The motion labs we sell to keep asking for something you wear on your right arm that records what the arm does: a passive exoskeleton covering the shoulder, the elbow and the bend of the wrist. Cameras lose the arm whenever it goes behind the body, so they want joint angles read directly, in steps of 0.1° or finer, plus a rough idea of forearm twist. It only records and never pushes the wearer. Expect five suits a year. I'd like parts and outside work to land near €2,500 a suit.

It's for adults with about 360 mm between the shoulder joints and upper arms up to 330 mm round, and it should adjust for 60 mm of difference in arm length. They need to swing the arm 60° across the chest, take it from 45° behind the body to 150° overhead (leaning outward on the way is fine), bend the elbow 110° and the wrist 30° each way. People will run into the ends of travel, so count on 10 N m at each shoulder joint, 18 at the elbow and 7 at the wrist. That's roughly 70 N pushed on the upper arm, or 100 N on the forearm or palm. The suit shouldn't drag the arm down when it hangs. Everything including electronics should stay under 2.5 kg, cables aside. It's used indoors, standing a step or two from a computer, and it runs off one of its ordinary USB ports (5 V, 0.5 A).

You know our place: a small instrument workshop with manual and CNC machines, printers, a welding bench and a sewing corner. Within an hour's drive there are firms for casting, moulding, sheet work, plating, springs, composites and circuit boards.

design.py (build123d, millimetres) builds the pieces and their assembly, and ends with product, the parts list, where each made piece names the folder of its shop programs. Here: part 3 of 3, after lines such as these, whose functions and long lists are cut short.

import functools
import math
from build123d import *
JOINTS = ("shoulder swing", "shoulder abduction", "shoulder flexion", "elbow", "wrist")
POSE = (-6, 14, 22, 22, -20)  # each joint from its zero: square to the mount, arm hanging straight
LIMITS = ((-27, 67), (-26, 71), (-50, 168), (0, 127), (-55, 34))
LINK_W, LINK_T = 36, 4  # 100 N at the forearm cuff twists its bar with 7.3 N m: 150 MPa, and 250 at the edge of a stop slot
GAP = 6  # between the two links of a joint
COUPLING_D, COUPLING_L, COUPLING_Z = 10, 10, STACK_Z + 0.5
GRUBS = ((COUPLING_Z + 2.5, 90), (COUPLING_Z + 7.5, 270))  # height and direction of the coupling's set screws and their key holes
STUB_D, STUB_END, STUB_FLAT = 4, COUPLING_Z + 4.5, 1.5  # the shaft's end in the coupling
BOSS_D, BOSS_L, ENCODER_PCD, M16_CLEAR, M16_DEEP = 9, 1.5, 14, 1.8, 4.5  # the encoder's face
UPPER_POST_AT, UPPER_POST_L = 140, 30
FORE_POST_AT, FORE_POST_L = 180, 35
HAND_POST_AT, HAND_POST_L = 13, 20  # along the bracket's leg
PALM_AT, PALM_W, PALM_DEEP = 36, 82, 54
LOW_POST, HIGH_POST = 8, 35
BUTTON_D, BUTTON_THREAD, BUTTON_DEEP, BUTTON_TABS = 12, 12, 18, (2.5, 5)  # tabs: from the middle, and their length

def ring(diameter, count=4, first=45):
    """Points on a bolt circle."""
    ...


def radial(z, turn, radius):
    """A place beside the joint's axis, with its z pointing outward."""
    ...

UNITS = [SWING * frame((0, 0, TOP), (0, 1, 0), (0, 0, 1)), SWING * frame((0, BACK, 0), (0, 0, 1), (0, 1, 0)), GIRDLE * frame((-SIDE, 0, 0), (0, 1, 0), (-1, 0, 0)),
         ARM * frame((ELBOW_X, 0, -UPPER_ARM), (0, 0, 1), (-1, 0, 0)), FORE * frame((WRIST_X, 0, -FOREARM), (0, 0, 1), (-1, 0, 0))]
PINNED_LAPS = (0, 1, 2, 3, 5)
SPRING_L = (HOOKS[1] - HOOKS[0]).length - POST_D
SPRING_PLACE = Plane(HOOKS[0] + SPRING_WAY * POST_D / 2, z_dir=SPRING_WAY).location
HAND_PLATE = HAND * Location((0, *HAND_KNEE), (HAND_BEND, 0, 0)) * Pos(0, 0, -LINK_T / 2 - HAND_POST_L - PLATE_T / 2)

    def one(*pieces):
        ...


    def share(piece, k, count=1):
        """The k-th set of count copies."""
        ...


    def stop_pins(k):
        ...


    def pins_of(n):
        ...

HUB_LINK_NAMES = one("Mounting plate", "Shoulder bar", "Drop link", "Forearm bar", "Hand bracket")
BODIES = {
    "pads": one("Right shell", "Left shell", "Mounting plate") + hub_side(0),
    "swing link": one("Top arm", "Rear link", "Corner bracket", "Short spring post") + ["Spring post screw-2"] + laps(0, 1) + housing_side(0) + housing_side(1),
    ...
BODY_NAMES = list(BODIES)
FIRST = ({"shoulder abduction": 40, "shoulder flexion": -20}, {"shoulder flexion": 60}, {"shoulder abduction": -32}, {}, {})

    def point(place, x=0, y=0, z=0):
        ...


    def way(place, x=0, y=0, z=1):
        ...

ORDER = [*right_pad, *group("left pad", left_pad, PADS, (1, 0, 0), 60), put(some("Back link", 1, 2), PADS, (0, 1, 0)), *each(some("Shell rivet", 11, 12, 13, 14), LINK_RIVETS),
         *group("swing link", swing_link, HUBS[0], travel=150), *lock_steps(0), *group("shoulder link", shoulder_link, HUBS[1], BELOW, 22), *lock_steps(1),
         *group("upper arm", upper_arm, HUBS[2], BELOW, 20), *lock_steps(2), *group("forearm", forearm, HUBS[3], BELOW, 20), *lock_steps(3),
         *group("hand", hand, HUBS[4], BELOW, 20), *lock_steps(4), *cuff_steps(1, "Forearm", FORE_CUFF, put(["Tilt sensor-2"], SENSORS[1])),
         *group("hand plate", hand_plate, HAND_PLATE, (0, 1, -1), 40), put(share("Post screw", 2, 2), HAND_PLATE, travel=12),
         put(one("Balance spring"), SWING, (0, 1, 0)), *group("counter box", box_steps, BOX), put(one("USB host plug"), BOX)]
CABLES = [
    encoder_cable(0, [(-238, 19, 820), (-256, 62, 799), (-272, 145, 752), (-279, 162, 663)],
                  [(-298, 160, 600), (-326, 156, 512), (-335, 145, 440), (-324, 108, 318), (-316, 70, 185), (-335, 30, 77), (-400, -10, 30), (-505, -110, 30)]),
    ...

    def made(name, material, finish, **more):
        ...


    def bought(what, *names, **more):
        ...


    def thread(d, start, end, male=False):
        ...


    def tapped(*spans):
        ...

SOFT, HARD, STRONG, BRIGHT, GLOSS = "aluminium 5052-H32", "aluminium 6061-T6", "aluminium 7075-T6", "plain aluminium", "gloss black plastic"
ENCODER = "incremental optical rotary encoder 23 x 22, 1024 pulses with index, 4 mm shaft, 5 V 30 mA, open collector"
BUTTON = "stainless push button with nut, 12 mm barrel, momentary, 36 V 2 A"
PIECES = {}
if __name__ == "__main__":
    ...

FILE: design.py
    for entry in (
            *[made(name, "PP", GLOSS) for name in ("Right shell", "Left shell", "Right stiffener", "Left stiffener", "Lace strip", "Back link")],  # HDPE sheet in truth
            *[made(name, "foam", "black foam") for name in ("Right lining", "Left lining", "Upper cuff liner", "Forearm cuff liner", "Hand pad", "Heel pad")],
            *[made(name, "fabric", "black fabric") for name in ("Right lining cover", "Left lining cover", "Right underarm strap", "Left underarm strap", "Palm strap")],  # the straps are nylon webbing
            made("Black buckle", "stainless steel 304", "black paint"), made("Bright buckle", "stainless steel 304", "stainless steel"),
            *[made(name, SOFT, BRIGHT) for name in ("Hand bracket", "Box tray", "Box lid")],
            # The frame round the shoulder is bent flatwise when the arm pushes against a shoulder stop, and must spring back
            *[made(name, STRONG, BRIGHT) for name in ("Mounting plate", "Top arm", "Rear link", "Shoulder bar", "Side arm", "Corner bracket")],
            *[made(name, HARD, BRIGHT) for name in ("Backing plate", "Drop link", "Upper arm bar", "Forearm bar", "Wrist bar",
                                                    "Housing", "Adapter disc", "Bearing spacer", "Long spring post", "Short spring post")],
            made("Hub", HARD, "black anodised aluminium"), made("Joint shaft", "stainless steel 303", "stainless steel"), made("Balance spring", "spring steel", "zinc steel"),
            made("Upper cuff shell", "ABS", "#45300f plastic"), made("Upper cuff band", "leather", "#2c1a1c leather"),
            made("Forearm cuff shell", "ABS", "black plastic"), made("Forearm cuff band", "leather", "#1c1c1e leather"), made("Hand plate", SOFT, "black anodised aluminium"),
            made("Counter board", "FR4", "green plastic"),
            bought("padded edge binding 17 x 9 for 3 mm sheet, cut to length", "Right neck trim", "Left neck trim", material="foam", finish="#1c1c1e leather", grams=9),
            bought(ENCODER, "Encoder", material="ABS", finish="black plastic", grams=24, threads=[thread(1.6, (x, y, 0), (x, y, M16_DEEP)) for x, y in ring(ENCODER_PCD, 3, 0)]),
            bought(ENCODER, "Encoder shaft", material="stainless steel", finish="stainless steel", grams=1.7),
            bought("slit coupling 10 x 10 for 4 mm shafts", "Coupling", material="aluminium", finish=BRIGHT, grams=1.7,
                   threads=[thread(2, point(radial(z, turn, COUPLING_D / 2)), point(radial(z, turn, STUB_D / 2))) for z, turn in GRUBS]),
            bought("BEARING 698", "Bearing inner ring", "Bearing outer ring"),
            bought("hardened dowel pin 4 m6 x 26, steel, ISO 8734", "Stop pin", material="hardened steel, 60 HRC", finish="ground steel", grams=2.6),
            bought("slotted spring pin ISO 8752 2 x 8, heavy duty, 2.82 kN", "Lap pin", material="spring steel", finish="oiled spring steel", grams=0.12, flexible=True),
            bought("aluminium round spacer M4 x 10, threaded, outside 8", "Stop post", material="aluminium", finish=BRIGHT, grams=1, threads=[thread(4, (0, 0, 0), (0, 0, LINK_T + GAP))]),
            bought("ISO4762 M3x12", "Housing screw", "Hub screw", finish="zinc steel"), bought("ISO4762 M2x8", "Adapter screw", finish="zinc steel"), bought("ISO4762 M1.6x6", "Encoder screw"),
            bought("ISO10511 M3", "Housing nut", "Link nut", "Spare anchor nut"), bought("ISO7045 M3x16", "Link screw"), bought("ISO7045 M3x10", "Post screw", "Spring post screw", "Spare anchor screw"),
            bought("ISO7045 M3x6", "Box screw"), bought("ISO7380 M3x10", "Cuff screw"), bought("ISO7380 M4x8", "End screw with thread lock"),
            bought("ISO7380 M4x14", "Mount screw", "Stop post screw", finish="zinc steel"),
            bought("ISO4026 M2x3", "Coupling set screw"), bought("ISO4026 M3x8", "Hub set screw"), bought("ISO7089 M4", "Anchor washer"),
            bought("large or penny washer ISO7093 M3, 9 x 0.8, zinc steel", "Cuff washer", material="zinc steel", finish="zinc steel", grams=0.35),
            bought("large or penny washer ISO7093 M4, 12 x 1, zinc steel", "End washer", material="zinc steel", finish="zinc steel", grams=0.77),
            bought("nylon P-clip 4 mm, 10 wide, M4, black", "Wire clip", material="pa6", finish="black plastic", grams=0.55, flexible=True),
            bought("strain relief bushing, hole 8 x 7.3, round cord 3.8", "Encoder lead bushing", material="pa6", finish="black plastic", grams=0.54),
            bought("strain relief bushing, hole 10 x 9, round cord 5", "Sensor lead bushing", material="pa6", finish="black plastic", grams=0.95),
            bought("aluminium round spacer M3 x 2, plain, outside 6", "Cuff bush", material="aluminium", finish=BRIGHT, grams=0.1),
            bought("hook-and-loop tape 50 wide, sew-on, cut to length", "Upper cuff tape", "Forearm cuff tape", material="fabric", finish="black fabric", grams=4),
            bought("hook-and-loop tape 38 wide, sew-on, cut to length", "Palm tape", "Strap tape", material="fabric", finish="black fabric", grams=1),
            bought("RIVET 4x6", "Shell rivet"), bought("RIVET 4x6.1", "Arch rivet"),
            bought("RIVET 4x5", "Anchor rivet"), bought("RIVET 4x3.2", "Palm rivet"), bought("RIVET 4x5.8", "Clip rivet"), bought("RIVET 3x8.4", "Buckle stud"),
            bought("round spacer M3 x 3, bore 3.2, outside 6, nylon", "Stud spacer", material="pa6", finish="black nylon", grams=0.07),
            bought("hexagon standoff M3 x 30, female-female, 5.5 across flats, brass", "Upper cuff post", material="brass", finish="brass", grams=5.9, threads=tapped((0, 8), (UPPER_POST_L, UPPER_POST_L - 8))),
            bought("aluminium round spacer M3 x 35, threaded, outside 6", "Forearm cuff post", material="aluminium", finish=BRIGHT, grams=2.1, threads=tapped((0, FORE_POST_L))),
            bought("aluminium round spacer M3 x 20, threaded, outside 6", "Hand post", material="aluminium", finish=BRIGHT, grams=1.2, threads=tapped((0, HAND_POST_L))),
            bought("hexagon standoff M3 x 35, female-female, 5.5 across flats, brass", "Lid standoff", material="brass", finish="brass", grams=7, threads=tapped((0, 8), (HIGH_POST, HIGH_POST - 8))),
            bought("male-female hexagon standoff M3 x 8 + 6, 5.5 across flats, brass", "Board standoff", material="brass", finish="brass", grams=1.8,
                   threads=[thread(3, (0, 0, -0.75), (0, 0, -6), male=True), *tapped((LOW_POST, 2))]),
            bought("potted analogue tilt sensor 16 x 14 x 6, 3.3 V 1 mA", "Tilt sensor", material="ABS", finish="black plastic", grams=3),
            bought("Raspberry Pi Pico controller module, 5 V 0.1 A", "Controller module", material="FR4", finish="green plastic", grams=3),
            bought("JST XH socket S5B-XH-A, 5 ways, 3 A", "Encoder socket", material="PA6", finish="white plastic", grams=0.7),
            bought("JST XH socket S6B-XH-A, 6 ways, 3 A", "Sensor socket", material="PA6", finish="white plastic", grams=0.8),
            bought("JST XH plug XHP-5, 5 ways, 3 A", "Encoder plug", material="PA6", finish="white plastic", grams=0.5),
            bought("JST XH plug XHP-6, 6 ways, 3 A", "Sensor plug", material="PA6", finish="white plastic", grams=0.6),
            bought("USB micro-B plug, moulded on its lead, 2 A", "USB micro plug", material="PVC", finish="black plastic", grams=3),
            bought("USB-A plug, moulded on its lead, 2 A", "USB host plug", material="PVC", finish="black plastic", grams=7),
            bought(BUTTON, "Zero button", material="stainless steel 304", finish="stainless steel", grams=5.8, threads=[thread(BUTTON_D, (0, 0, 0), (0, 0, -BUTTON_THREAD), male=True)]),
            bought(BUTTON, "Button nut", material="nickel brass", finish="nickel", grams=1.1, threads=[thread(BUTTON_D, (0, 0, 0), (0, 0, -3))]),
            bought("SWITCH rocker", "Power switch"), bought("LED 3", "Lamp"), bought("FOOT 10x3", "Foot")):
        PIECES.update(entry)

    JOINS = [*[[f"{name} {part}-1", f"{name} {base}-1", how] for name in ("Right", "Left")
               for part, base, how in (("neck trim", "shell", "sew"), ("lining cover", "shell", "sew"), ("lining", "lining cover", "glue"))],
             *[[f"{limb} cuff {part}-1", f"{limb} cuff band-1", how] for limb in ("Upper", "Forearm") for part, how in (("liner", "glue"), ("tape", "sew"))],
             ["Hand pad-1", "Hand plate-1", "glue"], ["Heel pad-1", "Hand plate-1", "glue"], ["Palm tape-1", "Palm strap-1", "sew"],
             ["Strap tape-1", "Right underarm strap-1", "sew"], ["Strap tape-2", "Left underarm strap-1", "sew"],
             ["Tilt sensor-1", "Hand plate-1", "glue"], ["Tilt sensor-2", "Forearm cuff shell-1", "glue"],
             *[[name, f"Housing-{k + 1}", "press"] for k in range(5) for name in stop_pins(k)],
             *[[name, f"Corner bracket-{bracket}", "press"] for n, bracket in zip(PINNED_LAPS, (1, 1, 2, 2, 3)) for name in pins_of(n)],
             *[[name, "Box tray-1", "snap"] for name in share("Encoder lead bushing", 0, 5) + one("Sensor lead bushing")],
             *[[name, f"Joint shaft-{k + 1}", "press"] for k in range(5) for name in share("Bearing inner ring", k, 2)],
             *[[name, "Counter board-1", "solder"] for name in one("Controller module", "Sensor socket") + share("Encoder socket", 0, 5)],
             *[[f"Encoder plug-{n}", f"Encoder socket-{n}", "press"] for n in range(1, 6)], ["Sensor plug-1", "Sensor socket-1", "press"],
             ["USB micro plug-1", "Controller module-1", "press"], ["Power switch-1", "Box lid-1", "snap"], ["Lamp-1", "Box lid-1", "glue"],
             *[[name, "Box tray-1", "glue"] for name in share("Foot", 0, 4)]]

    SHOW = [((0, 0, 0, 90, 45), 0.9), ((-18, 55, 25, 60, -25), 1), ((35, 35, 25, -15, 35), 0.9), ((0, 0, 70, 10, 0), 0.8), ((0, -38, 145, -10, -20), 1),
            ((0, 0, 70, 30, 20), 0.8), ((0, 0, 0, 0, 0), 0.9)]

    product = {
        "name": "Wearable arm exoskeleton for motion recording",
        "yearly": 5,
        "pieces": PIECES,
        "bodies": BODIES,
        "joins": JOINS,
        "joints": [{"name": name, "type": "hinge", "on": BODY_NAMES[k], "moves": BODY_NAMES[k + 1], "at": point(UNITS[k]), "axis": way(UNITS[k]),
                    "range": [limit - POSE[k] for limit in LIMITS[k]], "holds_by": "load", **({"after": FIRST[k]} if FIRST[k] else {})} for k, name in enumerate(JOINTS)],
        # A joint's second pin meets the end of its slot together with the first
        "stops": [{"joint": name, "at": limit - POSE[k], "between": [(stop_pins(k) or one("Stop post"))[0], HUB_LINK_NAMES[k]]} for k, name in enumerate(JOINTS) for limit in LIMITS[k]],
        "springs": [{"copy": "Balance spring-1", "from": ["shoulder link", point(SPRING_PLACE)], "to": ["swing link", point(SPRING_PLACE, z=SPRING_L)]}],
        "bends": [one("Right underarm strap", f"Upper cuff {part}") for part in ("band", "tape")],
        "drives": [],
        "tools": [{"on": "Hand plate-1", "at": point(HAND_PLATE, 0, PALM_AT), "payload_kg": 0}],  # no tool: this is the point whose path is recorded
        "cables": CABLES,
        "order": ORDER,
        "show": [{"move": dict(zip(JOINTS, angles)), "seconds": seconds} for angles, seconds in SHOW],
        "stands": False,
        "mounted": one("Right shell", "Left shell"),  # not bolted: they rest on the wearer's shoulders, held by lace and straps
        "beside": one("Box tray", "USB host plug"),
        "spec": {"grams": 2250, "volts": 5, "watts": 1.3,  # the mass is an estimate: 2.0 kg worn, and the box
                 # Against the stops: 100 N at the forearm cuff and at the palm strap, and 70 N at the upper cuff, which shifts the pads on the wearer
                 "loads": [{"joint": name, "newton_metres": moment} for name, moment in zip(JOINTS, (10, 10, 10, 18, 7))]},
    }
